A supplier of laboratory equipment to hospitals and research institutes needs an enclosed benchtop pipetting workstation. It moves liquid between sample tubes and microplates, through eight channels at once or through one, and carries plates about its deck unattended. Users load it from the front and wipe it down daily. The supplier's technicians service it on site, so either pipette must come off without disturbing the other. A protocol computer stands beside it.

The maker builds laboratory instruments. It has machining, sheet metal and assembly of its own, and regular suppliers of castings, mouldings, extrusions, formed and printed plastics, gears, springs, coatings, circuit boards and catalogue drives.

| Need | Target or limit |
|---|---|
| Yearly volume | 150 |
| Size, door shut, handle included | 1000 wide, 850 deep, 900 high at most |
| Mass | 120 kg at most |
| Plate positions served by eight channels | at least 10 |
| Further positions for loading plates | at least 3 |
| Tubes 13 x 100 mm | at least 45 |
| Plates | ANSI/SLAS footprint 127.8 x 85.5 mm, wells at 9 mm; up to 0.5 kg |
| Volume per channel | 5 to 250 microlitres, in 300 microlitre tips |
| Travel over the deck | 400 mm/s |
| Pipette refitted on site | nozzles return within 0.5 mm |
| Door opened or power lost | all motion stops; no tool sinks, no plate falls |
| Supply | 100 to 240 V, IEC 60320 C14 inlet, 180 W at most |
| Room | indoors, 10 to 35 °C |

## Design

**How many plates the bench allows**

Plates stand at 140 mm pitch across and 97 mm front to back, in four columns of four. With walls, drives and handle the cabinet is 876 x 800 mm. A fifth column would make it 1016 wide and a fifth row 897 deep, both over the limit. Three racks of 18 tubes fill the left of the deck.

The tools hang side by side: the single nozzle 24 mm right of the row of eight, the gripper 135 mm right of it. With 550 mm of travel the row serves three columns, which gives 12 working positions. The fourth column, which only the gripper reaches in full, becomes the four loading positions.

**What moves, and on what**

I assume that a tip's sealing bead holds with about 13 N, so seating eight takes about 104 N. I plan for 3 m/s², with about 10 kg in the head and 18.4 kg with the bridge.

| Choice | Taken | Rejected | Why it loses |
|---|---|---|---|
| Deck | fixed, head moves | moving deck | 435 deck + 396 travel = 831 mm, which leaves 19 for walls, door and handle |
| Head's support | bridge on two side rails | arm from the rear | 104 N at 478 mm is 50 N m; on the bridge it acts at 84 mm, 9 N m |
| Bridge drive | one motor, cross shaft, two belts | belt on one side | 30 N at 665 mm is 20 N m of skew, on blocks 79 mm apart |
| Tool lift | screw, 8 mm lead | belt on a 20-tooth pulley | 0.5 N m / 9.55 mm = 52 N, half of what eight tips need |
| Base | 12 mm aluminium | the same in steel | adds 32 kg to a machine of 104 to 112 |
| Bridge's cable chain | lying on its side | standing loop | lifts the roof by 100 mm, to 890 of 900 |

Two synchronised motors would also drive the bridge, but could lose step with each other whenever the door cuts their power. A shaft cannot.

**Forces, axis by axis**

| Axis | Needs | Motor gives, rated / peak |
|---|---|---|
| Bridge | 18.4 kg x 3 m/s² = 55 N | 80 / 165 N (1.9 N m on an 11.46 mm radius) |
| Head | 10 kg x 3 m/s² = 30 N | 50 / 105 N |
| Each tool's lift | 104 N at most, to seat eight tips | 150 / 240 N |
| Plunger | 52 N for four tips, up to 52 N of seal drag, and the ejector's springs, whose force is to be worked out: the rated force leaves them 26 N | 130 / 275 N |
| Jaws, opening | 43 N of spring and about 5 N of friction | 78 / 112 N |

The bridge and head run on 15 mm profile rails, the tools on 12 mm and the jaws on 9 mm. The bridge is an extruded beam 772 long and 126 high, with two closed chambers against twist. Its channel holds the head's motor. Shims at its ends take up the width between the side rails.

**Metering and stripping**

Each channel has a 4 mm piston, which displaces 12.57 microlitres a millimetre, so 24 mm gives 302. A 2 mm lead makes one full motor step 0.13 microlitres. Springs hold the piston heads on their comb, which removes lost motion. The last 8 mm of the stroke pushes the tips off. The ejector's face is stepped by 1.5 mm, so the outer four tips are loose before the inner four are touched.

**When the power goes**

An 8 mm lead on an 8 mm screw runs back under load, so each lift motor has a power-off brake. A kilogram of tool asks 0.0125 N m of it; the brake's torque, which must also stop the lift from 100 mm/s, is still to be specified. The plungers' 2 mm lead locks itself.

The jaws are shut by a spring and opened by the motor, so a plate stays held without power. At 16 N a finger, the rubber pads hold 2 x 16 x 0.5 = 16 N dry and 9.6 N damp. Drawing a 0.5 kg plate from its nest takes about 6.5 N, and the motor can add to the spring.

The door has a coded switch with two contacts, which act on two relays in series. Either relay cuts all eight drives.

That alone would leave the bridge and head coasting from up to 400 mm/s toward a hand in the door, so their two motors have power-off brakes as well, of 2 N m for the bridge and 1 N m for the head. On the 11.46 mm radius these give 175 N / 18.4 kg = 9.5 m/s² and 87 N / 10 kg = 8.7 m/s², which takes 42 and 46 ms. With 45 ms allowed for relays and brakes to act, both stand still after 91 ms and 27 mm. The head comes within 93 mm of the pane, which a hand at 1.6 m/s crosses in 58 ms. The other 33 ms must pass while the door opens far enough to let it in, and that is to be tested. If it opens faster, it needs a lock that frees it only at standstill.

A stronger brake on the head could shake a plate loose. This one adds 4.4 N sideways to the 4.9 N that a 0.5 kg plate weighs, 6.6 N together, against 9.6 N of damp grip. Fore and aft the plate bears on a finger.

The brake makes the head's motor 40 mm longer. A cabinet 760 deep would have under 10 mm free behind the motor without its brake, so this one is 800 deep.

**Enclosure, door and warmth**

Two 10 mm side frames are bolted to the base plate's sides and carry the bridge's rails. Steel sheets and formed side panels close the cabinet. The acrylic door pane has 1 mm of room all round; over 15 K it needs 0.27 mm a side. Two 70 N gas springs hold the door open: 140 N x 0.106 m = 15 N m, against about 12 N m of weight.

**Making 150 a year**

| Pieces | Material | Process | What it asks of the shape |
|---|---|---|---|
| Head, slides, pipette bodies, brackets, nests | aluminium 6061-T6 | milled | inner corners to suit a cutter |
| Frames, base, deck | aluminium 6061-T6 plate | laser-cut, then drilled and reamed | seats and the base's width are milled afterwards |
| Bridge beam, carriers | aluminium 6063-T6 | extruded, sawn | one constant section |
| Fascia, roof, sill, rear cover, hatch | steel DC01, 1.5 mm | laser-cut, some rolled | large bend radii |
| Side panels | ABS V0 | vacuum-formed, routed | draft, even wall |
| Door pane, side windows | acrylic | laser-cut or routed | flat, with room to grow |
| Tube racks | acetal | milled | a slot for one dowel |
| Belt clamps | PA12 | powder printed | belt teeth without a tool |
| Pistons, cylinders, nozzles | stainless 303 | turned; pistons ground | round |
| Pinion and racks | brass C360 | pinion hobbed, racks milled | module 0.6 |

Motors, rails, lead screws, belts, bearings, gas springs, sensors, supply and the two larger stepper drivers are bought.

**Cables**

Supply, controller and drivers sit behind the rear liner. Cables climb the rear corners. One energy chain leads to the bridge and a second to the head, where a board drives the six tool motors, so only 24 V and a data link cross the chains to that board. A coiled cord leads from it to each tool.

**Building and servicing**

Base, frames and crossbeams come first, then electrics, deck and bridge drive. The bridge is lowered in with its rails, the head's motor follows from behind, and the head is built up on it. The pipettes go on just before the head's cover, each with four screws on a round and a diamond pin. With the cover off and its cord unclipped and unplugged, either draws forward past the other with 4 mm between them. Plate carriers lift out through the door for cleaning. A rear hatch opens the electrics.

**Check against the brief**

| Target | Verdict |
|---|---|
| Yearly volume | met: the processes suit 150; the formed and extruded pieces need tools of their own |
| Size | met: 876 x 800 x 790 mm |
| Mass | estimated at 104 to 112 kg; to be weighed |
| Plate positions | met: 12 and 4; 11 and 4 beside a tub for used tips |
| Tubes | met: 54 |
| Plates, 0.5 kg | footprint met, and the nozzles stand at 9 mm; grip 9.6 N damp against 6.5 N on an assumed friction of 0.3, to be tested |
| 5 to 250 microlitres | stroke met, 302; accuracy at 5 to be tested |
| 400 mm/s | met on force; 333 rpm at the motors |
| Refit within 0.5 mm | met: 0.03 mm of pin play over 56 mm moves a nozzle by about 0.2 either way, 0.4 from one extreme to the other |
| Door or power | tools held by brakes, whose torque is to be specified; plate held by the jaw spring on the same assumed friction, to be tested; bridge and head stopped by brakes, after 91 ms and 27 mm by the sum above, to be tested |
| Supply | inlet and voltage met; 180 W to be tested, of which the bridge's and head's brakes take 19 W |
| 10 to 35 °C | growth met; the head board's temperature to be tested |

These weak spots stay open:
- The single nozzle reaches the outermost tubes with 1 mm to spare, and its tip crosses them 6.5 mm above their tops; both gaps are to be measured on the first machine.
- The lifts can travel below the nests' floors, so the controller must know the labware; that check has to be written before release.
- Used tips go into a tub that occupies a working position. It isn't in the model yet.
- Damp pads leave at most 3 N of grip in hand on the spring alone. If the test finds too little, the spring must be stronger; the jaw motor has 30 N to spare for it.
- Acrylic crazes under strong alcohol, so the panes need an alcohol-free disinfectant that suits acrylic. The buyer must be asked whether users can keep to one; if not, the panes need a coating that withstands alcohol.

design.py (build123d, millimetres) builds the pieces and their assembly, and ends with product, the parts list, where each made piece names the folder of its shop programs. Its other words: bodies: what moves as one, the first standing still; joins: how the copies of a body hold; joints: a tree, each at 0 in the pose drawn; stops: copies that meet at the end of a range; loops: pins that close a linkage; couples: gears, screws, belts and cables; followers: pushed along until they touch; springs: their two ends; cables: drawn only; order: each copy with the way it comes from, and how far; show: about six seconds of the product at work; yearly: how many are made in a year; spec: the ratings, loads, sizes and flows of such a product; drives: what moves each axis; tools: tool points with their payload. Part 1 of 6:

FILE: design.py
"""Enclosed benchtop pipetting workstation: an overhead gantry with an 8-channel pipette, a single pipette and a plate gripper."""
import math
from functools import cache

from build123d import *


RIGHT, LEFT, BACK, FRONT, UP, DOWN = (1, 0, 0), (-1, 0, 0), (0, 1, 0), (0, -1, 0), (0, 0, 1), (0, 0, -1)
SIDES = (-1, 1)  # left, right
ABOVE, BELOW = (Align.CENTER, Align.CENTER, Align.MIN), (Align.CENTER, Align.CENTER, Align.MAX)
PITCH = {3: 0.5, 4: 0.7, 5: 0.8, 8: 1.25}  # ISO coarse threads
CLEAR = {3: 3.4, 4: 4.5, 5: 5.5}
COUNTERBORE = {3: 6.5, 4: 8, 5: 10}
CLINCH = {3: (4.2, 6.3, 1.5), 4: (5.4, 7.9, 2)}  # self-clinching nuts: hole, body, height
LEAD_IN, TIGHT, SNUG = 0.5, 0.02, 0.01  # seats are this much under size: reamed for dowels and bushes, bored for ball bearings
SLIP = 0.02  # a dowel's second hole is reamed this much over size


def row(pitch, count, middle=0.0):
    return [middle + pitch * (k - (count - 1) / 2) for k in range(count)]


def grid(us, vs):
    return [(u, v) for u in us for v in vs]


def square(pitch):
    return grid(row(pitch, 2), row(pitch, 2))


def both(half):
    return (-half, half)


def middle(span):
    return sum(span) / 2


def grown(span, by):
    return (span[0] - by, span[1] + by)


# ---------------------------------------------------------------- cabinet: y = 0 is the fascia, x = 0 its middle
WIDTH, PANEL_T = 870, 40
PANEL_X = WIDTH / 2 - PANEL_T
BODY_Y, BODY_Z, BODY_R = (0, 746), (40, 783), 33
SKIN, BEND_R = 1.5, 1.5  # sheet of the dark body
SKIN_X = 421  # the sheets run on under the side panels' rims
PANEL_PROUD, PANEL_WALL = 7, 4
PANEL_BEVEL, PANEL_BEVEL_DEEP, PANEL_EDGE_R, PANEL_INNER_BEVEL = 18.5, 8, 5, 3
PANEL_DRAFT = 2.6
WINDOW_Y, WINDOW_Z, WINDOW_R = (54, 610), (96, 646), 35
WINDOW_FLANGE, WINDOW_FLANGE_T, WINDOW_PLAY = 8, 2, 0.5  # bonded behind the panel
BOSSES, BOSS_D = [(110, 757), (540, 757), (110, 70), (590, 70), (30, 400)], 22
STRIP_Z = (737, 747)
DIFFUSER_Z, DIFFUSER_T, DIFFUSER_X = (731, 750), 3, 409
DIFFUSER_TAPE_T = 0.5  # the foam tape lets the diffuser grow and shrink along the steel fascia
DIFFUSER_Y = SKIN + DIFFUSER_TAPE_T
BUTTON, BUTTON_D = (93, 693), 19
PORT_Y, PORT_Z, PORT_T, PORT_R = (633, 685), (83, 245), 3, 6
INLET_Z, INLET_CUT, INLET_SCREWS = 124, (27.5, 47.5), 40  # IEC 60320 C14 inlet with switch and fuse
SOCKET_ZS, SOCKET_D, SOCKET_SCREWS = (181, 217), 24, [(-9.5, 12), (9.5, -12)]  # D-size panel sockets
PORT_SCREW_ZS, PORT_STANDOFF = (90.5, 238.5), 12
FEET, FOOT_TOP_D, FOOT_D = grid(both(367), (76, 634)), 48, 40
FASCIA_LOW, FASCIA_EAR, SILL_EAR, SILL_UNDER, REAR_UNDER = 617.5, 575, 125, 50, 662
ROOF_SCREW_YS, FASCIA_SCREW_ZS, SILL_SCREW_Z, SILL_SCREW_Y, REAR_SCREW_ZS = (70, 353, 636), (590, 722), 112, 43, (110, 400, 700)
FASCIA_BOSSES, FASCIA_BOSS_D = grid((-270, -170, 50, 230), (665, 718)), 8  # welded to the fascia's back and screwed to the lintel, clear of the Y motor
REAR_VENTS, REAR_VENT = grid(row(14, 46), [675]), (70, 5)  # behind the head's board, above the liner; the fan's air leaves here
FAN_AT, FAN, FAN_BORE, FAN_HUB, FAN_SCREWS, FILTER_T = (-275, 190), (120, 25), 116, 44, square(105), 3  # blows filtered air in through the hatch
HATCH_X, HATCH_Z, HATCH_LAP = both(365), (78, 740), 15  # opens the electrics and the back of the bridge
HATCH_SCREW_XS, HATCH_SCREW_ZS = grown(HATCH_X, -HATCH_LAP / 2), grown(HATCH_Z, -HATCH_LAP / 2)
HATCH_SCREWS = grid(HATCH_SCREW_XS, [HATCH_SCREW_ZS[0], middle(HATCH_Z)]) + grid([0], HATCH_SCREW_ZS)
HATCH_HOOKS, KEYHOLE_D, HATCH_LIFT = grid(HATCH_SCREW_XS, HATCH_SCREW_ZS[1:]), 6.5, 6  # the hatch hangs by keyholes on these two screws
GRIP_ATS, GRIP, GRIP_CUP, GRIP_SCREW_XS = grid(both(250), [600]), (102, 36, 2.5), (76, 26, 18), both(45)

# ---------------------------------------------------------------- frame
FRAME_X, FRAME_T, FRAME_REVEAL = 410, 10, 4
SKIN_SCREW_X = FRAME_X + FRAME_T / 2
BASE_Y, BASE_T = (33, 673), 12
BASE_LOW = BODY_Z[0] + SKIN
BASE_TOP = BASE_LOW + BASE_T
BASE_BOLTS = [(y, BASE_LOW + BASE_T / 2) for y in row(190, 4, 355)]
BASE_DOWELS, DOWEL_IN = [(y, BASE_LOW + BASE_T / 2) for y in row(500, 2, 355)], 10  # a round dowel in front, and behind a diamond pin that bears only up and down
LINTEL_Y, LINTEL_Z = (12, 24), (655, 755)
FASCIA_BOSS_L = LINTEL_Y[0] - SKIN
LINTEL_BOLTS = [(middle(LINTEL_Y), z) for z in row(70, 2, middle(LINTEL_Z))]
LINER_Y, LINER_TOP, LINER_FLANGE = 612, 619, 640
LINER_SCREWS = [(x, 630) for x in row(300, 3)]
REAR_BEAM_Y, REAR_BEAM_Z = (617, 647), (LINER_TOP - SKIN - 20, LINER_TOP - SKIN)
REAR_BEAM_BOLTS = [(y, middle(REAR_BEAM_Z)) for y in row(16, 2, middle(REAR_BEAM_Y))]

# ---------------------------------------------------------------- door
DOOR_X, DOOR_Y, DOOR_Z, DOOR_R, DOOR_BAR, DOOR_BEVEL = 394, (-22, -6), (75, 619), 35, 15, 2
DOOR_LIP, DOOR_REBATE, PANE_T, PANE_PLAY, TAPE_T = 2, 4, 5, 1, 1  # the foam tape lets the pane grow and shrink
DOOR_SEAM = 0.2  # where the bent bar's ends meet
PANE_Y = (DOOR_Y[0] + DOOR_LIP + TAPE_T, DOOR_Y[0] + DOOR_LIP + TAPE_T + PANE_T)
PANE_CLIP_XS, PANE_CLIP_L, PANE_CLIP_SCREWS = row(240, 3), 30, grid(both(8), [(DOOR_BAR - DOOR_REBATE) / 2])  # the middle one below ties the frame's seam
HANDLE_L, HANDLE_Z, HANDLE_T, HANDLE_OUT, HANDLE_NOSE, BACKING = 506, 132, 8, 23, 10, 8
HANDLE_SCREW_XS = row(150, 4)
HINGE_XS, HINGE_Y, HINGE_Z, DOOR_OPEN = both(300), 8, 632, 95
ARM_T, ARM_HUB_R, ARM_NECK, ARM_SPOKE, ARM_FOOT_W = 10, 6, (19.5, 27), 8, 34
DOOR_FOOT_T, ARM_SCREW_XS, ARM_SCREW_Z = 5, both(11), 613
FORK_SLOT, FORK_PIN, FORK_Y, FORK_LOW, FORK_ROOF, FORK_SCREW_XS = 10.4, 20, (2.5, LINTEL_Y[1]), 626, 645, both(10)
FORK_X = FORK_PIN - FORK_SLOT / 2
GAS_X, GAS_Y, GAS_LUG_Z, GAS_LONG, GAS_EYE_T, GAS_PIN_L = 384, 10, 517, 365, 6, 7
GAS_SEAT = GAS_X + GAS_PIN_L / 2
LUG_SCREW_ZS, LUG_SCREW_X = both(15), DOOR_X - (DOOR_BAR - DOOR_REBATE) / 2
_lug_open = Vector(0, GAS_Y - HINGE_Y, GAS_LUG_Z - HINGE_Z).rotate(Axis.X, -DOOR_OPEN) + Vector(0, HINGE_Y, HINGE_Z)
GAS_POST_Z = _lug_open.Z - math.sqrt(GAS_LONG**2 - (_lug_open.Y - GAS_Y) ** 2)
DOOR_STOP_XS, DOOR_STOP_Z, DOOR_SWITCH_X, DOOR_SWITCH_D, DOOR_SWITCH_L = both(340), 81, 200, 12, 30
MAGNETS, MAGNET, MAGNET_SINK = grid(both(280), [DOOR_Z[0] + 5.5]), 8, 3  # 1 mm off the steel sill, they hold the door against its stops
SWITCH_MAGNET, SWITCH_MAGNET_L = (DOOR_SWITCH_X, MAGNETS[0][1]), 6  # the door switch answers to this coded magnet alone

# ---------------------------------------------------------------- deck
DECK_X, DECK_Y, DECK_T = (-335, 350), (105, 540), 8
DECK_TOP = BASE_TOP + DECK_T
DECK_SCREWS = grid((-327, -18, 262), (112, 533))
COLUMN_PITCH, DECK_MIDDLE = 140, 52
COLUMNS, ROWS = row(COLUMN_PITCH, 4, DECK_MIDDLE), row(97, 4, 315.5)  # 12 working positions, and in the right column 4 loading positions, which the gripper alone serves
DECK_RAIL_XS, DECK_RAIL_Y, DECK_RAIL_SCREW_YS = row(COLUMN_PITCH, 5, DECK_MIDDLE), (120, 512), row(170, 3, 316)
DECK_RAIL_W, DECK_RAIL_H, DECK_RAIL_BEVEL = 18, 9, 3
CARRIER_Y, CARRIER_H, CARRIER_WALL, CARRIER_RIB, CARRIER_PLAY, CARRIER_LOCK_Y = (122, 530), 16.5, 5, 14, 1, 520
CARRIER_PIN_YS, PIN_HEAD, PIN_SHANK, PIN_SHANK_L = (150, 490), (6, 7), 4, 7  # a round pin in front and a diamond pin behind
PLATE = (127.8, 85.5)  # ANSI/SLAS 1-2004 footprint
WELL_PITCH = 9  # ANSI/SLAS 4-2004
NEST, NEST_T, NEST_PLAY, NEST_RELIEF, NEST_SCREW_XS = (136, 94), 10, 0.25, (104, 62, 4), both(35)
TAB_L, TAB_H, TAB_LEAD, TAB_XS, TAB_YS, TAB_SLOT = 24, 8, 2.5, both(41), both(24), (14, 6.5)
LEAF_W, LEAF_T, LEAF_NECK_W, LEAF_NECK_Z = 12, 0.3, 4, 8.5  # the necks keep the leaves soft: all eight press a plate with 4.5 N
LEAF = [(1.5, 0), (-0.1, NEST_T + 2), (3, NEST_T + TAB_H)]  # root, knee and tip, from the microplate's edge; the knee presses by 0.35
NEST_LOW = DECK_TOP + CARRIER_H + LEAF_T
TIP_RACK_H, DEEP_WELL_H = 53, 45
RACK_XS, RACK_Y, RACK_W, RACK_L, RACK_TOP = row(27, 3, -279), 326.5, 26, 387, 140
TUBE_D, TUBE_L, TUBE_TOP, TUBE_YS = 13, 100, 181, row(21, 18)
RACK_GRIP, RACK_GRIP_Z = 4, 116
RACK_PINS = dict(zip(both(168), (6, 8)))  # unequal dowels, so that a rack goes on one way only
RACK_PIN_IN, RACK_PLAY, RACK_GROWTH = 10, 0.3, 1  # the rear dowel stands in a slot, so that a warm or chilled rack may be this much longer or shorter

# ---------------------------------------------------------------- guides, motors and belts as sold
GUIDE_15 = dict(w=15, h=10, waist=12.6, pitch=40, sink=4.5, top=16, gap=4, block_w=32, block_l=42, steel_l=26.7, holes=(20, 25), deep=4)
GUIDE_12 = dict(w=12, h=8, waist=10, pitch=25, sink=4.5, top=13, gap=3, block_w=27, block_l=45.4, steel_l=32.4, holes=(20, 20), deep=3.5)
GUIDE_9 = dict(w=9, h=6.5, waist=7.4, pitch=20, sink=3.5, top=10, gap=2, block_w=20, block_l=29, steel_l=18.9, holes=(10, 15), deep=3)
NEMA_23 = dict(side=56.4, holes=47.14, pilot=38.1, boss=1.6, shaft=8, out=21)
NEMA_17 = dict(side=42.3, holes=31, pilot=22, boss=2, shaft=5, out=30, deep=4.5)
NEMA_14 = dict(side=35, holes=26, pilot=22, boss=2, shaft=5, out=22, deep=4)
Y_MOTOR_L, X_MOTOR_L, Z_MOTOR_L, PLUNGER_MOTOR_L, JAW_MOTOR_L, MOTOR_FLANGE, MOTOR_SINK, BRAKE_L, ENCODER_L, FLAT = 76, 56, 48, 42, 34, 5, 3.5, 22, 13, 0.5
BIG_BRAKE_L = 40  # on the Y and X motors, between stator and encoder
GEARHEAD_D, GEARHEAD_L, GEARHEAD_FLANGE, GEARHEAD_RATIO, SUN_L = 32, 27, 6, 5, 12  # planetary, on the jaws' motor, whose shaft is its sun
BELT_PITCH, BELT_W, BELT_LAND, BELT_BACK, PULLEY_FACE, PULLEY_CHEEK = 3, 9, 0.38, 0.8, 10.3, 1.2  # HTD 3M
BIG_PULLEY = dict(teeth=24, flange=26, hub=16, hub_l=7.5, bore=8, screw=4)
SMALL_PULLEY = dict(teeth=20, flange=22, hub=14, hub_l=7, bore=5, screw=3)
Y_MOTOR_PULLEY, Z_MOTOR_PULLEY = BIG_PULLEY | dict(flange=0), SMALL_PULLEY | dict(flange=0)  # an endless belt slides on to these together with its other pulley
BELT_OFF, IDLER_L = 7.5, 14.5  # a long belt's middle stands this far off the face that carries its rail
IDLER_TRAVEL, IDLER_SLOT_W, IDLER_WASHER = 3.5, 7.5, (5.3, 15, 1)
SLIDER_X, SLIDER_HALF, SLIDER_T, SLIDER_TONGUE, SLIDER_LUG = (-14, 6), 7, 8, (10, 4), (8, 9)
JACK_PIN, JACK_PIN_D, JACK_L = (-10, -11.5), 6, 16  # from an idler's axis; the slider's jack screw bears on this pin
IDLER_SLOT_X, WASHER_SEAT_W = (SLIDER_X[0] - IDLER_TRAVEL, IDLER_TRAVEL + 3), IDLER_WASHER[1] + 1
CLAMP_L, CLAMP_Y, CLAMP_H, CLAMP_SCREWS, CLAMP_SINK = 39, (-5, 12), 14, [(-12, 7), (12, 7)], 4
CLAMP_WINDOW, CLAMP_WINDOW_R = (50, 26), 6  # behind a parked clamp, to push a belt's ends in
TENSION, WASHER_T = 0.6, 0.5  # the motors of the short belts slide this far each way
BUFFER_D, BUFFER_H, BUFFER_Z, OVERRUN = 15, 8, 19.5, 5  # struck at full speed and force, a buffer gives 3; the rails run on further
STOP, STOP_SCREW_YS = (14, 24, 27), both(8)
STOP_BACK = BUFFER_H + STOP[0] / 2  # from a buffer's face to the screws of its block
SENSOR, SENSOR_HOLE, SENSOR_SINK, SENSOR_GAP = (23, 8, 8), 5, 4, 1
BEARING_608, BEARING_625, SPACER_L = (8, 12.5, 22, 7), (5, 8.5, 16, 5), 3  # bore, inner ring, outside, width


def pitch_radius(pulley):
    return pulley["teeth"] * BELT_PITCH / (2 * math.pi)


def teeth_middle(pulley):
    return pulley["hub_l"] + PULLEY_CHEEK + PULLEY_FACE / 2


def rail_holes(guide, length):
    return row(guide["pitch"], int((length - 10) // guide["pitch"]) + 1)


def block_holes(guide):
    return grid(row(guide["holes"][0], 2), row(guide["holes"][1], 2))


def swept(guide, blocks, travel):
    """From where to where the blocks of one rail run."""
    return (min(blocks) + travel[0] - guide["block_l"] / 2, max(blocks) + travel[1] + guide["block_l"] / 2)


def rail_length(run):
    return round(run[1] - run[0]) + 2 * OVERRUN


BELT_RUN = pitch_radius(BIG_PULLEY) + (BELT_BACK - BELT_LAND) / 2
BELT_RATIO = 360 / (BIG_PULLEY["teeth"] * BELT_PITCH)  # degrees a millimetre

# ---------------------------------------------------------------- Y axis: the bridge runs front to back
Y_TRAVEL, Y_RAIL_Z, Y_BLOCK_YS = (-394, 2), 680, (590, 669)
Y_RUN = swept(GUIDE_15, Y_BLOCK_YS, Y_TRAVEL)
Y_RAIL_L, SEAT_DEEP, SEAT_R = rail_length(Y_RUN), 1, 3.5
Y_SEAT = (grown(Y_RUN, OVERRUN + SEAT_R), (Y_RAIL_Z - GUIDE_15["w"] / 2, Y_RAIL_Z + GUIDE_15["w"] / 2 + 3))  # milled and left bare; the rail lies against its lower edge
SERVICE_WINDOW, ACCESS_D = ((579, 637), (698, 735)), 9.5  # ways through a frame to the parked bridge's clamp, jack screw, bolts and dowels
SHAFT_Y, SHAFT_Z, SHAFT_X = 53, 730, 409
Y_BELT_SPAN, MOTOR_BELT_SPAN, Y_CLAMP_Y = 630, 48, 604
Y_IDLER_Y, Y_BELT_X, Y_MOTOR_Z = SHAFT_Y + Y_BELT_SPAN, FRAME_X - BELT_OFF, SHAFT_Z - MOTOR_BELT_SPAN
BRACKET_T, BRACKET_X, BRACKET_HALF, BRACKET_SCREW_ZS = 10, 381, 22, both(14)
MOTOR_BRACKET_HALF, MOTOR_PULLEY_X = 29, -2
MOTOR_BELT_X = MOTOR_PULLEY_X + teeth_middle(BIG_PULLEY)
SHAFT_PULLEYS = [(s * (BRACKET_X + BRACKET_T / 2 + SPACER_L), s) for s in SIDES] + [(MOTOR_BELT_X + teeth_middle(BIG_PULLEY), -1)]  # end of the hub, way to the teeth
SHAFT_FLATS = [sorted((x, x + way * BIG_PULLEY["hub_l"])) for x, way in SHAFT_PULLEYS]
Y_SENSOR = (Y_BLOCK_YS[1], Y_RAIL_Z + GUIDE_15["block_w"] / 2 + SENSOR_GAP + SENSOR[1] / 2)
CHAIN_D, CHAIN_PITCH, CHAIN_END_L, CHAIN_END_T, CHAIN_END_SCREWS = 16, 20, 24, 2, (9, 19)  # the screws stand so far from the mouth of an end bracket
Y_CHAIN_L, Y_CHAIN_R, Y_CHAIN_X, Y_CHAIN_END, Y_CHAIN_TOW = 20 * CHAIN_PITCH, 50, 396, 440, 614  # fixed end, moving end; at the front stop a link is to spare
Y_CHAIN_RUN_X = Y_CHAIN_X - 2 * Y_CHAIN_R
Y_TRAY_X, Y_TRAY_Y, Y_TRAY_Z, Y_TRAY_H = Y_CHAIN_RUN_X - 12, (140, 625), 756, 21  # the chain lies on its side, with both runs and the loop on this shelf
Y_TRAY_NOTCH, Y_TRAY_SCREWS = (350, 525), grid(row(170, 3, 330), [770])  # the notch leaves room for a panel screw and the cables' clip
Y_CHAIN_Z = Y_TRAY_Z + SKIN + CHAIN_D / 2

# ---------------------------------------------------------------- bridge: origin on the beam's face, at the height of the X pulleys
BRIDGE_Y, BRIDGE_Z = 618, 695
BRIDGE = Pos(0, BRIDGE_Y, BRIDGE_Z)
BEAM_Z, BEAM_LIP = (-73, 53), (11, 15)
BEAM_DEEP, BEAM_WEB, BEAM_CHANNEL = 40, 8, 31
BEAM_VOIDS = [[(8, -67), (26, -67), (26, -58), (34, -58), (34, -46), (26, -46), (26, -37), (8, -37)], [(8, 36), (27, 36), (27, 48), (8, 48)]]
BEAM_BOLTS, BEAM_DOWELS = [(33, -65.5), (33, -38.5), (33.5, 40), (3, -65.5)], grid([BEAM_WEB / 2], (-50, 12))
BEAM_DOWEL_SLOT = 1  # the upper dowel has this much room along a slot in the end plate, and bears only fore and aft
BEAM_SHOULDER = (2, 3)  # each X rail lies against one
END_X, END_T, END_Y, END_Z, END_NOSE = FRAME_X + SEAT_DEEP - GUIDE_15["top"], 8.5, (-43, 68), (-35, 5), (-52, -10)
END_BEVEL = 7  # the lower front corner clears the left Z pulley while the X buffer gives
Y_STOPS = [(BRIDGE_Y + Y_TRAVEL[0] + END_NOSE[0] - STOP_BACK, 700), (BRIDGE_Y + Y_TRAVEL[1] + BEAM_DEEP + STOP_BACK, 638)]  # the end plates meet them
BEAM_X, SHIM_T = END_X - END_T, 0.5  # the shims are chosen so that the bridge runs free between its rails
X_TRAVEL, X_RAIL_ZS, X_BLOCK_XS, HEAD_X = (-547, 3), both(40), both(45), 263
X_RUN = swept(GUIDE_15, [HEAD_X + x for x in X_BLOCK_XS], X_TRAVEL)
X_RAIL_L, X_MOTOR_X, X_BELT_SPAN = rail_length(X_RUN), -349.5, 711
X_IDLER_X = X_MOTOR_X + X_BELT_SPAN
X_SENSOR = (HEAD_X + X_BLOCK_XS[1], X_RAIL_ZS[1] - GUIDE_15["block_w"] / 2 - SENSOR_GAP - SENSOR[1] / 2)
X_TRAY_X, X_TRAY_Z, X_TRAY_W, X_TRAY_H, X_TRAY_SCREWS = (-60, 330), -71, 35, 26, [(x, -52) for x in row(170, 3, 135)]
X_CHAIN_L, X_CHAIN_Y, X_CHAIN_END = 24 * CHAIN_PITCH, 62, -12
JUNCTION, JUNCTION_X, JUNCTION_SCREWS = (72, 34, 26), 160, 84  # in the beam's channel
X_SENSOR_WAY, X_SENSOR_WAY_D = (334, X_SENSOR[1]), 7  # for its lead, through the web
TOW_T, TOW_Y, TOW_SCREWS = 2, (-1, 23), grid((316, 330), [14])  # the arm that tows the Y chain reaches round the shelf's edge
TOW_X, TOW_Z = Y_TRAY_X - 4 - TOW_T, Y_CHAIN_Z + CHAIN_D / 2 + 1 - BRIDGE_Z

# ---------------------------------------------------------------- head: origin on the back plate's face, under the top plate
BACK_T = 8
HEAD_Y, HEAD_Z = BRIDGE_Y - GUIDE_15["top"] - BACK_T, 634
HEAD = Pos(HEAD_X, HEAD_Y, HEAD_Z)
COVER_X, COVER_Y, COVER_Z, COVER_BEVEL, COVER_R = 122, (-121, 9), (-388, 12), (34, 16), 20
VENT_Y, VENT_Z, VENT_PITCH, VENT_W = (-95, -36), (-85, -25), 13, 3
COVER_FRONT_SCREW_XS, COVER_SIDE_SCREW_YS = both(60), (-44, -12)
BACK_X, BACK_LOW, TONGUE_X, TONGUE_TOP = COVER_X - SKIN, -330, 80, 119
BACK_WINDOWS = [((-70, 0), (-290, -170)), ((-70, -6), (-150, -70))]
X_STOPS = grid(grown([HEAD_X + x for x in X_TRAVEL], TONGUE_X + STOP_BACK), [35])  # the back plate's tongue meets them
TOP_T, TOP_SCREWS = COVER_Z[1], [(s * x, BACK_T / 2) for s in SIDES for x in (90, 110)]
TOP_WINDOWS = [((-56, -6), (-112, -99)), ((-56, -6), (-52, -39)), ((93, 112), (-72, -35))]  # for the leads of the Z motors and sensors
Z_XS, Z_SCREW_Y, Z_BELT_SPAN, Z_LEAD = (-95, 25, 69), -28, 45, 8  # 8-channel, single and gripper unit
TOOL_SIDES = (1, -1, 1)  # the side of its slide that each tool hangs on
Z_MOTOR_Y, Z_MOTOR_Z, Z_MOTOR_POCKET = Z_SCREW_Y - Z_BELT_SPAN, 8, 45  # sunk into the top plate, so that the belt pulls close to the motor's bearing
Z_SLIDE_ZS, Z_STROKE = (-174, -165, -174), (-254, -104)  # the slides as they stand, and their ends of travel
Z_TRAVELS = [(Z_STROKE[0] - z, Z_STROKE[1] - z) for z in Z_SLIDE_ZS]
Z_CLEAR = 55  # the tools rise this far before the gantry travels; with a plate in its jaws the gripper rises no further
Z_RUN = swept(GUIDE_12, [0], Z_STROKE)
Z_RAIL_L = rail_length(Z_RUN)
Z_SEAT = ((-GUIDE_12["w"] / 2 - 3, GUIDE_12["w"] / 2), grown(Z_RUN, OVERRUN + SEAT_R))  # all three are milled in one clamping; each rail lies against its right edge
Z_SENSOR = (-GUIDE_12["block_w"] / 2 - SENSOR_GAP - SENSOR[1] / 2, Z_STROKE[1] + 10)
SLIDE_HALF, SLIDE_H, SLIDE_Y, SLIDE_SINK = 15, 70, (-17, SEAT_DEEP - GUIDE_12["top"] - Z_SCREW_Y), 24
SLIDE_LIP = 2.5  # lies against the reference side of the guide block
MOUNT_SCREWS, MOUNT_PIN_ZS = grid(both(9), both(21)), (28, -28)  # a pipette goes on to its slide's front, on a round pin above and a diamond pin below
SLIDE_SCREWS, SLIDE_PINS, SLIDE_PIN_IN = grid(both(9), both(20)), grid([0], both(28)), 6  # the gripper goes on to its slide's right side
Z_NUT_D, Z_NUT_FLANGE, Z_NUT_T, Z_NUT_SCREWS = 10.2, 22, 3.5, square(16 / math.sqrt(2))
Z_STOPS, STOP_RING = [(x + 20 * s, Z_STROKE[1] + SLIDE_H / 2 + STOP_BACK) for x, s in zip(Z_XS, TOOL_SIDES)], (14, 22, 6)  # above each tool and under each slide
FOOT_BLOCK_W, FOOT_BLOCK_T, FOOT_BLOCK_TOP, FOOT_BLOCK_SCREW_XS = 28, 12, Z_STROKE[0] - SLIDE_H / 2 - STOP_RING[2], both(8)
CAP, CAP_SCREW_YS, Z_SPACER_L = (22, 40, 3), both(14.5), 4
Z_PULLEY_Z = TOP_T + Z_SPACER_L
Z_NUT_Z = Z_PULLEY_Z + SMALL_PULLEY["hub_l"] + 2 * PULLEY_CHEEK + PULLEY_FACE
Z_SCREW_TOP = Z_NUT_Z + 7.5
LINK_X, LINK_Y, LINK_T, LINK_SCREW_XS = (-40, -12), (-2, 98), 2, (-27, -17)  # carries the X chain's moving end
CORD_D, COIL_R, COIL_TURNS, GLAND_D, GLAND_THREAD, GLAND_H = 4, 13, 15, 8, 10, 15  # each tool's coiled cord hangs from a gland in the top plate
STAY_X, STAY_Z, STAY_T, STAY_SCREW_XS, STAY_CLIP_Z = (-13, 5), (-4, 85), 3, (-8.5, 0.5), 80  # a stay in front of each tool's motor grips its lower end

# ---------------------------------------------------------------- pipettes: origin in the middle of the row, on top of the flange
WALL_X, WALL_T, GROOVE, HALF = -32, 6, 1, 44
SLIDE_AT = (WALL_X - SLIDE_HALF - 1, 32, 214)  # the Z slide's middle
PIPETTES = [HEAD * Pos(Z_XS[k], Z_SCREW_Y - SLIDE_AT[1], Z_SLIDE_ZS[k] - SLIDE_AT[2]) * Rot(Z=180 * k) * Pos(-SLIDE_AT[0], 0, 0) for k in (0, 1)]
RIB_T, RIB_DEEP, RIB_LOW, PAD_LOW = 8, 16, 10, 165  # the rib keeps the wall straight while tips are pressed on, and widens to the pad that lies on the slide
RIB_Y = (SLIDE_AT[1] + SLIDE_Y[0] - RIB_T, SLIDE_AT[1] + SLIDE_Y[0])
CHANNELS, SINGLE = row(WELL_PITCH, 8), WELL_PITCH / 2
SHELF_X = (WALL_X + WALL_T - GROOVE, 9)
FLANGE_Z, SEAL_Z, MOTOR_PLATE_Z = (-9, 0), (51, 59), (124, 132)
SHELF_SCREWS = [(y, middle(z)) for z, half in ((FLANGE_Z, 25), (SEAL_Z, 22), (MOTOR_PLATE_Z, 22)) for y in both(half)]
PLUNGER_TRAVEL, EJECT, PLUNGER_LEAD = (-12, 26), 8, 2
COMB_T, COMB_X, COMB_SCREWS, BAR_H = 2, (-2.5, 10), [(5.5, y) for y in both(18)], 16
COMB_Z = SEAL_Z[1] - PLUNGER_TRAVEL[0]
BAR_Z = (COMB_Z + COMB_T, COMB_Z + COMB_T + BAR_H)
PLUNGER_X, PLUNGER_NUT_SCREWS, PLUNGER_NUT_SINK, PLUNGER_SCREW_L = -7.5, both(7), 4, 66  # the two pipettes pass each other with a gap of 4
RODS, ROD_D, ROD_L, BUSH_D = [(-14, y) for y in both(30)], 6, 80, 10
STOP_SLEEVE_L = MOTOR_PLATE_Z[0] - BAR_Z[1] - PLUNGER_TRAVEL[1]
PISTON_D, PISTON_L, PISTON_HEAD, PISTON_NECK, PISTON_NECK_L = 4, 55, 2, 2.6, 2.5  # 12.6 microlitres a millimetre
PISTON_SPRING = (3.8, 0.5, 9)  # outside, wire, fitted length; 6.5 N keep a piston's head on the comb against its seal's drag
CYLINDER_D, CYLINDER_BORE, CYLINDER_L, SEAL_SEAT = 8, 4.5, 52, (5.6, 1.3)  # seat of an O-ring 4 x 1
SPIGOT_D, SPIGOT_L, PRESS, AIRWAY = 5, 5, 0.025, 3  # H7/s6, with retaining compound to seal the airway
NOZZLE_D, NOZZLE_L, CONE_L, CONE_D, EXTENSION_L = 7, 31.5, 8.5, (5.2, 4.6), 33  # the cone takes 300 microlitre tips
NOZZLE_NECK, NOZZLE_PILOT_L, NOSE = 6, 8.5, (3.6, 1)  # the nose finds a tip that stands 0.9 aside
TIP_D, TIP_L, TIP_HUB, TIP_BEAD, TIP_GRIP = 7.8, 58, 11.5, (5, 6), 0.09  # a bead in the thin hub seals on the cone, and holds with about 13 N
EJECTOR_W, EJECTOR_H, EJECTOR_PLATE_X, EJECTOR_PLATE_T = 16, 21, (-29, 10), 8
EJECTOR_BORE, EJECTOR_STEP, SLEEVE_MOUTH_L = NOZZLE_NECK + 0.3, 1.5, 15  # the outer four tips are loose before the step meets the inner four
SLEEVE_COLLAR, SLEEVE_D, SLEEVE_L, SLEEVE_SPIGOT = (16, 9), 9, 46, 10
EJECTOR_RODS, EJECTOR_ROD_L, SHOULDER_HEAD = [(0, y) for y in both(39.5)], 40, 3
SPRING_D, SPRING_WIRE, SPRING_L = 6.4, 0.6, FLANGE_Z[0] + EJECTOR_ROD_L
PUSH_PIN_Z = SPRING_L + SHOULDER_HEAD - PLUNGER_TRAVEL[0] - EJECT
PLUNGER_SENSOR_Z, TARGET = MOTOR_PLATE_Z[0] - SENSOR[1] / 2, (-19.5, -8)  # a steel screw in the bar trips the sensor

# ---------------------------------------------------------------- gripper: origin on the pinion's axis, under the base
GRIPPER_SLIDE = (-19, 30, 214)  # the Z slide's middle
GRIPPER = HEAD * Pos(Z_XS[2] - GRIPPER_SLIDE[0], Z_SCREW_Y - GRIPPER_SLIDE[1], Z_SLIDE_ZS[2] - GRIPPER_SLIDE[2])
GRIPPER_X, GRIPPER_Y, GRIPPER_T = (-19, 20), (-50, 55), 8
POST_X, POST_FRONT, POST_STEP_Z, POST_SCREW_YS = (GRIPPER_SLIDE[0] + SLIDE_HALF, GRIPPER_SLIDE[0] + SLIDE_HALF + 10), 20, 86, (26.5, 46.5)
JAW_TRAVEL, JAW_Y, JAW_RAIL_L = 12, 32.5, 42
JAW_RAIL_Y = JAW_Y - JAW_TRAVEL / 2
JAW_PINS = [(-7.5, y) for y in grown(swept(GUIDE_9, [JAW_Y], (-JAW_TRAVEL, 0)), 1.5)]
JAW_SENSOR = (GUIDE_9["block_w"] / 2 + SENSOR_GAP + SENSOR[1] / 2, JAW_Y - 1)  # its sensing end points back, where the rear block's steel comes only as the jaws open fully
JAW_X, JAW_SPAN, JAW_Z = (-12, 18.5), (-47, -19), (-GUIDE_9["top"] - 8.5, -GUIDE_9["top"])
MODULE, PINION_TEETH, BACKLASH, GEAR_W, PINION_HUB, PINION_TOP, PINION_SCREW_Z = 0.6, 24, 0.05, 8, 10.4, -1, -5
PINION_R = MODULE * PINION_TEETH / 2
RACK_BACK, RACK_TIP, RACK_GAPS, RACK_SCREWS = 16, 4.7, range(-8, 3), grid([12.6], (-22.5, -JAW_Y))
GEAR_RELIEF = 0.5  # racks and pinion pass under the jaws with this gap
BASE_ANCHOR, JAW_ANCHOR, ANCHOR, JAW_SPRING_Z = (-15, -46), (15, -43.5), (3, 16), -5
# With its 9 N of initial tension the spring pulls 32 N on a plate, 16 N a finger, and 43 N when the motor has opened the jaws.
JAW_SPRING = (8.5, 1.2, -JAW_ANCHOR[1] - BASE_ANCHOR[1] - ANCHOR[0])  # outside, wire, fitted length
FINGER_T, FINGER_W, FINGER_IN, FINGER_END_Z, FINGER_FOOT, FINGER_BEVEL, FINGER_EDGE = 4, 12, 52, -92, (55, 14), 13, 1
FINGER_ROOT, FINGER_SCREW_YS, PAD = 24, (-28.5, -38.5), (51, 11, 1)

# ---------------------------------------------------------------- electrics
ELECTRICS_X, ELECTRICS_T, ELECTRICS_FLANGE = (-200, 330), 3, 673
ELECTRICS_Y = REAR_BEAM_Y[1] + ELECTRICS_T
ELECTRICS_SCREW_XS, ELECTRICS_FOOT_Y = (-180, 30, 295), 666  # none lies under the supply
SUPPLY, SUPPLY_AT, SUPPLY_SCREWS = (215, 115, 30), (160, 170), grid(both(75), both(25))
GUARD_X, GUARD_GAP, GUARD_FLANGE, GUARD_SCREW_ZS = (245, 275), 2, 20, row(143, 2, SUPPLY_AT[1])
DRIVER, DRIVER_ATS, DRIVER_SCREWS = (76, 118, 34), [(-110, 450), (10, 450)], both(55)
EARTH_STUDS, FRAME_EARTH, HATCH_EARTH, TAG_T, TAG_L = [(312, 100), (312, 260), (-150, 100)], (ELECTRICS_Y + 2, 300), (-150, 300), 0.8, 16  # inlet, frame, hatch
CABLE_CLIP, LEAD_CLIP, CLIP_WALL, CLIP_TAB = 12.7, 3.2, 1, 2
TOP_CLIP_YS, RISER_CLIP, LINTEL_CLIP_XS = (190, 400, 590), (718, 580), (-320, -180)
LEAD_CLIP_YS, LEAD_CLIP_ZS = (150, 350, 540), (57, 653.5)  # door switch, button


def clip_screw(d):
    """From the middle of a P-clip's loop to its screw."""
    return d / 2 + CLIP_WALL + 4


BOARD_T, BOARD_STANDOFF = 1.6, 10
CONTROLLER, CONTROLLER_AT, CONTROLLER_HOLES = (160, 100), (220, 400), grid(row(75, 3), both(45))
HEAD_BOARD, HEAD_BOARD_Z, HEAD_BOARD_HOLES = (160, 76), 79, grid(both(75), both(33))
LIGHT_BOARD, LIGHT_BOARD_XS, LIGHT_BOARD_HOLES = (360, 16), both(190), row(150, 3)
LIGHT_PLUG_XS = both(165)
CONTROLLER_PLUGS = {"supply": (-20, -41), "door": (-48, -42), "usb": (-72.5, -22), "network": (-70, 10), "head": (-50, 41), "button": (-27, 42), "y home": (-12, 42), "light": (11, 42),
                    "x power": (66, 26), "x step": (66, 10), "y power": (66, -10), "y step": (66, -26), "fan": (56, -42)}
JACK_PEGS = [(CONTROLLER_PLUGS["network"][0] + 0.25, y) for y in row(11.4, 2, CONTROLLER_PLUGS["network"][1])]
DRIVER_COLUMNS = dict(zip(("multi z", "multi", "single", "single z", "gripper z", "gripper"), row(21, 6, 6)))
HEAD_PLUGS = {"harness": (-70, 8), **{name: (x, 31) for name, x in DRIVER_COLUMNS.items()},
              **{f"{name} {part}": (x, y) for name, x in DRIVER_COLUMNS.items() if name.endswith("z") for part, y in (("home", -15), ("brake", -23), ("encoder", -31))}}


# ================================================================ features
def at(origin, out=UP, along=None):
    """A place whose z axis points along out, and whose x axis along along."""
    return Plane(origin=origin, x_dir=along, z_dir=out).location


def facing(points, out, frame=Location()):
    """Places at the points whose z axis points along out."""
    return [frame * Plane(origin=p, z_dir=out).location for p in points]


def drilled(points, out, d, depth):
    with Locations(*facing(points, out)):
        Cylinder(d / 2, depth, align=BELOW, mode=Mode.SUBTRACT)


def tapped(points, out, m, depth):
    """A blind thread, drilled three pitches deeper."""
    drilled(points, out, m, depth)
    drilled(points, out, m - PITCH[m], depth + 3 * PITCH[m])


def counterbored(points, out, m, depth, sink):
    drilled(points, out, CLEAR[m], depth)
    drilled(points, out, COUNTERBORE[m], sink)


def mouth(points, out, d, wide):
    with Locations(*facing(points, out)):
        Cone(d / 2, wide / 2, (wide - d) / 2, align=BELOW, mode=Mode.SUBTRACT)


def countersunk(points, out, m, depth):
    """For an ISO 10642 head."""
    drilled(points, out, CLEAR[m], depth)
    mouth(points, out, CLEAR[m], 2.24 * m)


def seat(points, out, d, depth):
    """A bore that fits, with its lead-in."""
    drilled(points, out, d, depth)
    mouth(points, out, d, d + 2 * LEAD_IN)


def slotted_seat(point, out, along, d, room, depth):
    """A seat that leaves its dowel so much room along one line, with its lead-in."""
    for wide, deep, taper in ((d, depth, 0), (d + 2 * LEAD_IN, 2 * LEAD_IN, 45)):
        with BuildSketch(Plane(origin=point, x_dir=along, z_dir=-Vector(out))) as opening:
            SlotCenterToCenter(room, wide)
        extrude(opening.sketch, deep, taper=taper, mode=Mode.SUBTRACT)


def dowelled(points, out, d, depth):
    """The blind seat of a dowel that is pressed in so deep; the reamer stops short of the drill's point."""
    pilot, deep = d - 0.2, depth + 1.5
    seat(points, out, d - TIGHT, depth + 1)
    drilled(points, out, pilot, deep)
    with Locations(*[place * Pos(0, 0, -deep) for place in facing(points, out)]):
        Cone(0.05, pilot / 2, 0.3 * pilot, align=BELOW, mode=Mode.SUBTRACT)


def block(xs, ys, zs, mode=Mode.ADD):
    with Locations((middle(xs), middle(ys), middle(zs))):
        Box(xs[1] - xs[0], ys[1] - ys[0], zs[1] - zs[0], mode=mode)


def disc(d, zs, mode=Mode.ADD):
    with Locations((0, 0, zs[0])):
        Cylinder(d / 2, zs[1] - zs[0], align=ABOVE, mode=mode)


def field(us, vs, r=0, mode=Mode.ADD):
    """A rectangle of the sketch from edge to edge."""
    with Locations((middle(us), middle(vs))):
        RectangleRounded(us[1] - us[0], vs[1] - vs[0], r, mode=mode) if r else Rectangle(us[1] - us[0], vs[1] - vs[0], mode=mode)


def slot(us, v, wide, mode=Mode.ADD):
    """A slot of the sketch from end to end."""
    with Locations((middle(us), v)):
        SlotOverall(us[1] - us[0], wide, mode=mode)


def near(shapes, *points):
    return [min(shapes, key=lambda s: (s.center() - Vector(p)).length) for p in points]


def folded(points, t, r):
    """The section of a bent sheet: it lies on the left of a line through the points; r is the inner radius."""
    line = [Vector(p) for p in points]
    normals = [Vector(UP).cross(b - a).normalized() for a, b in zip(line, line[1:])]
    pairs = zip(normals[:1] + normals, normals + normals[-1:])
    inside = [p + (m + n) * (t / (1 + m.dot(n))) for p, (m, n) in zip(line, pairs)]
    with BuildSketch() as section:
        Polygon(*[(p.X, p.Y) for p in line + inside[::-1]], align=None)
        for corners, before, after in zip(zip(line[1:], inside[1:]), normals, normals[1:]):
            outer, inner = corners if before.cross(after).Z > 0 else corners[::-1]
            fillet(near(section.vertices(), outer), r + t)
            fillet(near(section.vertices(), inner), r)
    return section.sketch


def lathe_section(points):
    """Half the section of a round piece, from (diameter, z)."""
    with BuildSketch(Plane.XZ) as section:
        Polygon(*[(d / 2, z) for d, z in points], align=None)
    return section.sketch


def across(x):
    return Plane.YZ.offset(x)


def upright(y):
    """Drawn in x and z, extruded toward the front."""
    return Plane.XZ.offset(-y)


def idler_slot(u):
    return [u + end for end in IDLER_SLOT_X]


def washer_seat(u):
    """The ends of the milled, bare seat along which an idler's washer slides."""
    return grown((u, u), IDLER_TRAVEL + WASHER_SEAT_W / 2)


def coil_spring(outside, wire, length):
    with BuildPart() as spring:
        disc(outside, (0, length))
        disc(outside - 2 * wire, (0, length), Mode.SUBTRACT)
    return spring.part


# ================================================================ cabinet
def panel_body():
    """The outside of a side panel, bevelled toward +x."""
    core, rim, shoulder = BODY_Z[1] - BODY_R / 2, BODY_Z[1] + PANEL_PROUD, PANEL_T - PANEL_BEVEL_DEEP
    edge = rim - shoulder * math.tan(math.radians(PANEL_DRAFT))
    bevel = [(PANEL_T, edge - PANEL_BEVEL), (shoulder, edge)]
    with BuildPart() as body:
        with BuildSketch(Plane.YZ):
            field(grown(BODY_Y, -BODY_R / 2), grown(BODY_Z, -BODY_R / 2), BODY_R / 2)
        extrude(amount=PANEL_T)
        with BuildSketch(upright(middle(BODY_Y))) as section:
            Polygon((0, core), (PANEL_T, core), *bevel, (0, rim), align=None)
            fillet(near(section.vertices(), *bevel), PANEL_EDGE_R)
        sweep(path=body.faces().sort_by(Axis.X)[0].outer_wire())
    return body.part


def panel_shell():
    with BuildPart() as shell:
        add(panel_body())
        offset(amount=-PANEL_WALL, openings=shell.faces().sort_by(Axis.X)[0])
    return shell.part


@cache
def glazed_shell():
    with BuildPart() as panel:
        add(panel_shell())
        chamfer(panel.faces().sort_by(Axis.X)[0].outer_wire().edges(), PANEL_INNER_BEVEL)
        with BuildSketch(Plane.YZ):
            field(WINDOW_Y, WINDOW_Z, WINDOW_R)
        extrude(amount=PANEL_T, mode=Mode.SUBTRACT)
    return panel.part


def make_left_panel():
    with BuildPart() as panel:
        mirror(glazed_shell(), about=Plane.YZ)
    return panel.part


def make_right_panel():
    with BuildPart() as panel:
        add(glazed_shell())
        with BuildSketch(across(PANEL_T)):
            field(grown(PORT_Y, WINDOW_PLAY), grown(PORT_Z, WINDOW_PLAY), PORT_R + WINDOW_PLAY)
        extrude(amount=-PANEL_WALL, mode=Mode.SUBTRACT)
        drilled([(PANEL_T, *BUTTON)], RIGHT, BUTTON_D + 0.5, PANEL_WALL)
    return panel.part


@cache
def make_side_window():
    wide, high = WINDOW_Y[1] - WINDOW_Y[0], WINDOW_Z[1] - WINDOW_Z[0]
    with BuildPart() as pane:
        with BuildSketch():
            RectangleRounded(wide - 2 * WINDOW_PLAY, high - 2 * WINDOW_PLAY, WINDOW_R - WINDOW_PLAY)
        extrude(amount=PANEL_WALL)
        with BuildSketch():
            RectangleRounded(wide + 2 * WINDOW_FLANGE, high + 2 * WINDOW_FLANGE, WINDOW_R + WINDOW_FLANGE)
        extrude(amount=-WINDOW_FLANGE_T)
    return pane.part


BOSS_L = WIDTH / 2 - PANEL_WALL - FRAME_X - FRAME_T


@cache
def make_panel_boss():
    with BuildPart() as boss:
        disc(BOSS_D, (-BOSS_L, 0))
        drilled([(0, 0, 0)], UP, 5, BOSS_L)  # for an M4 heat-set insert
    return boss.part


def skin_holes(points, out):
    drilled([(x, y, z) for x in both(SKIN_SCREW_X) for y, z in points], out, CLEAR[3], SKIN)


def make_roof():
    (front, rear), top = BODY_Y, BODY_Z[1]
    with BuildPart() as roof:
        extrude(across(0) * folded([(rear, STRIP_Z[1]), (rear, top), (front, top), (front, STRIP_Z[1])], SKIN, BODY_R - SKIN), SKIN_X, both=True)
        skin_holes([(y, top) for y in ROOF_SCREW_YS], UP)
    return roof.part


def make_fascia():
    with BuildPart() as fascia:
        with BuildSketch(upright(SKIN)):
            field(both(SKIN_X), (FASCIA_EAR, STRIP_Z[0]))
            field(both(DOOR_X - 1.5), (FASCIA_EAR - DOOR_R, FASCIA_LOW), DOOR_R - 1.5, Mode.SUBTRACT)
        extrude(amount=SKIN)
        skin_holes([(0, z) for z in FASCIA_SCREW_ZS], FRONT)
    return fascia.part


@cache
def make_fascia_boss():
    with BuildPart() as boss:
        disc(FASCIA_BOSS_D, (0, FASCIA_BOSS_L))
        drilled([(0, 0, FASCIA_BOSS_L)], UP, 4, FASCIA_BOSS_L)
    return boss.part

def make_sill():
    with BuildPart() as sill:
        extrude(across(0) * folded([(0, SILL_EAR), (0, BODY_Z[0]), (SILL_UNDER, BODY_Z[0])], SKIN, BODY_R - SKIN), SKIN_X, both=True)
        with BuildSketch(upright(SKIN)):
            field(both(DOOR_X - 1.5), (DOOR_Z[0] + DOOR_BAR, DOOR_Z[1]), DOOR_R - DOOR_BAR, Mode.ADD)
        extrude(amount=SKIN, mode=Mode.SUBTRACT)
        skin_holes([(0, SILL_SCREW_Z)], FRONT)
        skin_holes([(SILL_SCREW_Y, BODY_Z[0])], DOWN)
        drilled([(DOOR_SWITCH_X, 0, DOOR_STOP_Z)], FRONT, DOOR_SWITCH_D + 0.2, SKIN)
    return sill.part


def make_rear_cover():
    rear, low = BODY_Y[1], BODY_Z[0]
    with BuildPart() as cover:
        extrude(across(0) * folded([(REAR_UNDER, low), (rear, low), (rear, STRIP_Z[1] - 0.5)], SKIN, BODY_R - SKIN), SKIN_X, both=True)
        with BuildSketch(upright(rear)):
            field(grown(HATCH_X, -HATCH_LAP), grown(HATCH_Z, -HATCH_LAP), 10)
        extrude(amount=SKIN, mode=Mode.SUBTRACT)
        drilled([(x, rear, z) for x, z in HATCH_SCREWS + HATCH_HOOKS], BACK, CLINCH[3][0], SKIN)
        skin_holes([(rear, z) for z in REAR_SCREW_ZS], BACK)
    return cover.part


HATCH_Y = BODY_Y[1] + SKIN
GRIP_SCREWS = [(x + dx, z) for x, z in GRIP_ATS for dx in GRIP_SCREW_XS]


def make_rear_hatch():
    with BuildPart() as hatch:
        with BuildSketch(upright(HATCH_Y)):
            field(HATCH_X, HATCH_Z, HATCH_LAP / 2)
            with Locations(*REAR_VENTS):
                SlotOverall(*REAR_VENT, rotation=90, mode=Mode.SUBTRACT)
            with Locations(FAN_AT):
                Circle(FAN_BORE / 2, mode=Mode.SUBTRACT)
            with Locations(*GRIP_ATS):
                RectangleRounded(GRIP_CUP[0] + 0.5, GRIP_CUP[1] + 0.5, 4, mode=Mode.SUBTRACT)
            with Locations(*[(x, z - HATCH_LIFT / 2) for x, z in HATCH_HOOKS]):
                SlotCenterToCenter(HATCH_LIFT, CLEAR[3], rotation=90, mode=Mode.SUBTRACT)
        extrude(amount=SKIN)
        drilled([(x, HATCH_Y, z - HATCH_LIFT) for x, z in HATCH_HOOKS], BACK, KEYHOLE_D, SKIN)
        drilled([(x, HATCH_Y, z) for x, z in GRIP_SCREWS], BACK, CLINCH[3][0], SKIN)
        drilled([(x, HATCH_Y, z) for x, z in HATCH_SCREWS], BACK, CLEAR[3], SKIN)
        drilled([(FAN_AT[0] + x, HATCH_Y, FAN_AT[1] + z) for x, z in FAN_SCREWS], BACK, CLEAR[4], SKIN)
        drilled([(HATCH_EARTH[0], HATCH_Y, HATCH_EARTH[1])], BACK, 4, SKIN)  # for a self-clinching stud
    return hatch.part


def make_diffuser():
    with BuildPart() as strip:
        with BuildSketch(Plane.YZ):
            field((0, DIFFUSER_Y), grown(STRIP_Z, -0.2))
            field((DIFFUSER_Y, DIFFUSER_Y + DIFFUSER_T), DIFFUSER_Z)
        extrude(amount=DIFFUSER_X, both=True)
    return strip.part


def make_liner():
    with BuildPart() as liner:
        section = folded([(LINER_FLANGE, LINER_TOP), (LINER_Y, LINER_TOP), (LINER_Y, BASE_TOP), (LINER_FLANGE, BASE_TOP)], SKIN, BEND_R)
        extrude(across(0) * section, FRAME_X - 0.5, both=True)
        drilled([(x, y, z) for x, y in LINER_SCREWS for z in (LINER_TOP, BASE_TOP + SKIN)], UP, CLEAR[4], SKIN)
        block((FRAME_X - 12, FRAME_X), (LINER_Y, LINER_FLANGE), (BASE_TOP, BASE_TOP + 10), Mode.SUBTRACT)  # way for the door switch's cable
    return liner.part


def make_port_plate():
    """Drawn in y and z of the cabinet about the plate's middle; its face is z = 0."""
    low = middle(PORT_Z)
    with BuildPart() as plate:
        with BuildSketch():
            RectangleRounded(PORT_Y[1] - PORT_Y[0], PORT_Z[1] - PORT_Z[0], PORT_R)
            with Locations((0, INLET_Z - low)):
                RectangleRounded(*INLET_CUT, 2, mode=Mode.SUBTRACT)
            with Locations(*[(0, z - low) for z in SOCKET_ZS]):
                Circle(SOCKET_D / 2, mode=Mode.SUBTRACT)
        extrude(amount=-PORT_T)
        drilled([(x, INLET_Z - low, 0) for x in row(INLET_SCREWS, 2)] + [(x, z + y - low, 0) for z in SOCKET_ZS for x, y in SOCKET_SCREWS], UP, 3, PORT_T)
        countersunk([(0, z - low, 0) for z in PORT_SCREW_ZS], UP, 3, PORT_T)
    return plate.part


# ================================================================ frame
def make_base_plate():
    with BuildPart() as base:
        block(both(FRAME_X), BASE_Y, (BASE_LOW, BASE_TOP))
        drilled([(x, y, BASE_TOP) for x, y in FEET], UP, 8, BASE_T)
        drilled([(x, y, BASE_TOP) for x, y in DECK_SCREWS + LINER_SCREWS + grid(ELECTRICS_SCREW_XS, [ELECTRICS_FOOT_Y])], UP, 4, BASE_T)
        drilled([(x, CARRIER_LOCK_Y, BASE_TOP) for x in COLUMNS], UP, CLEAR[5], BASE_T)  # room for the thumb screws' ends
        for s in SIDES:
            tapped([(s * FRAME_X, y, z) for y, z in BASE_BOLTS], (s, 0, 0), 5, 12)
            dowelled([(s * FRAME_X, *BASE_DOWELS[0])], (s, 0, 0), 6, DOWEL_IN)
            dowelled([(s * FRAME_X, *BASE_DOWELS[1])], (s, 0, 0), PIN_SHANK, PIN_SHANK_L)
    return base.part
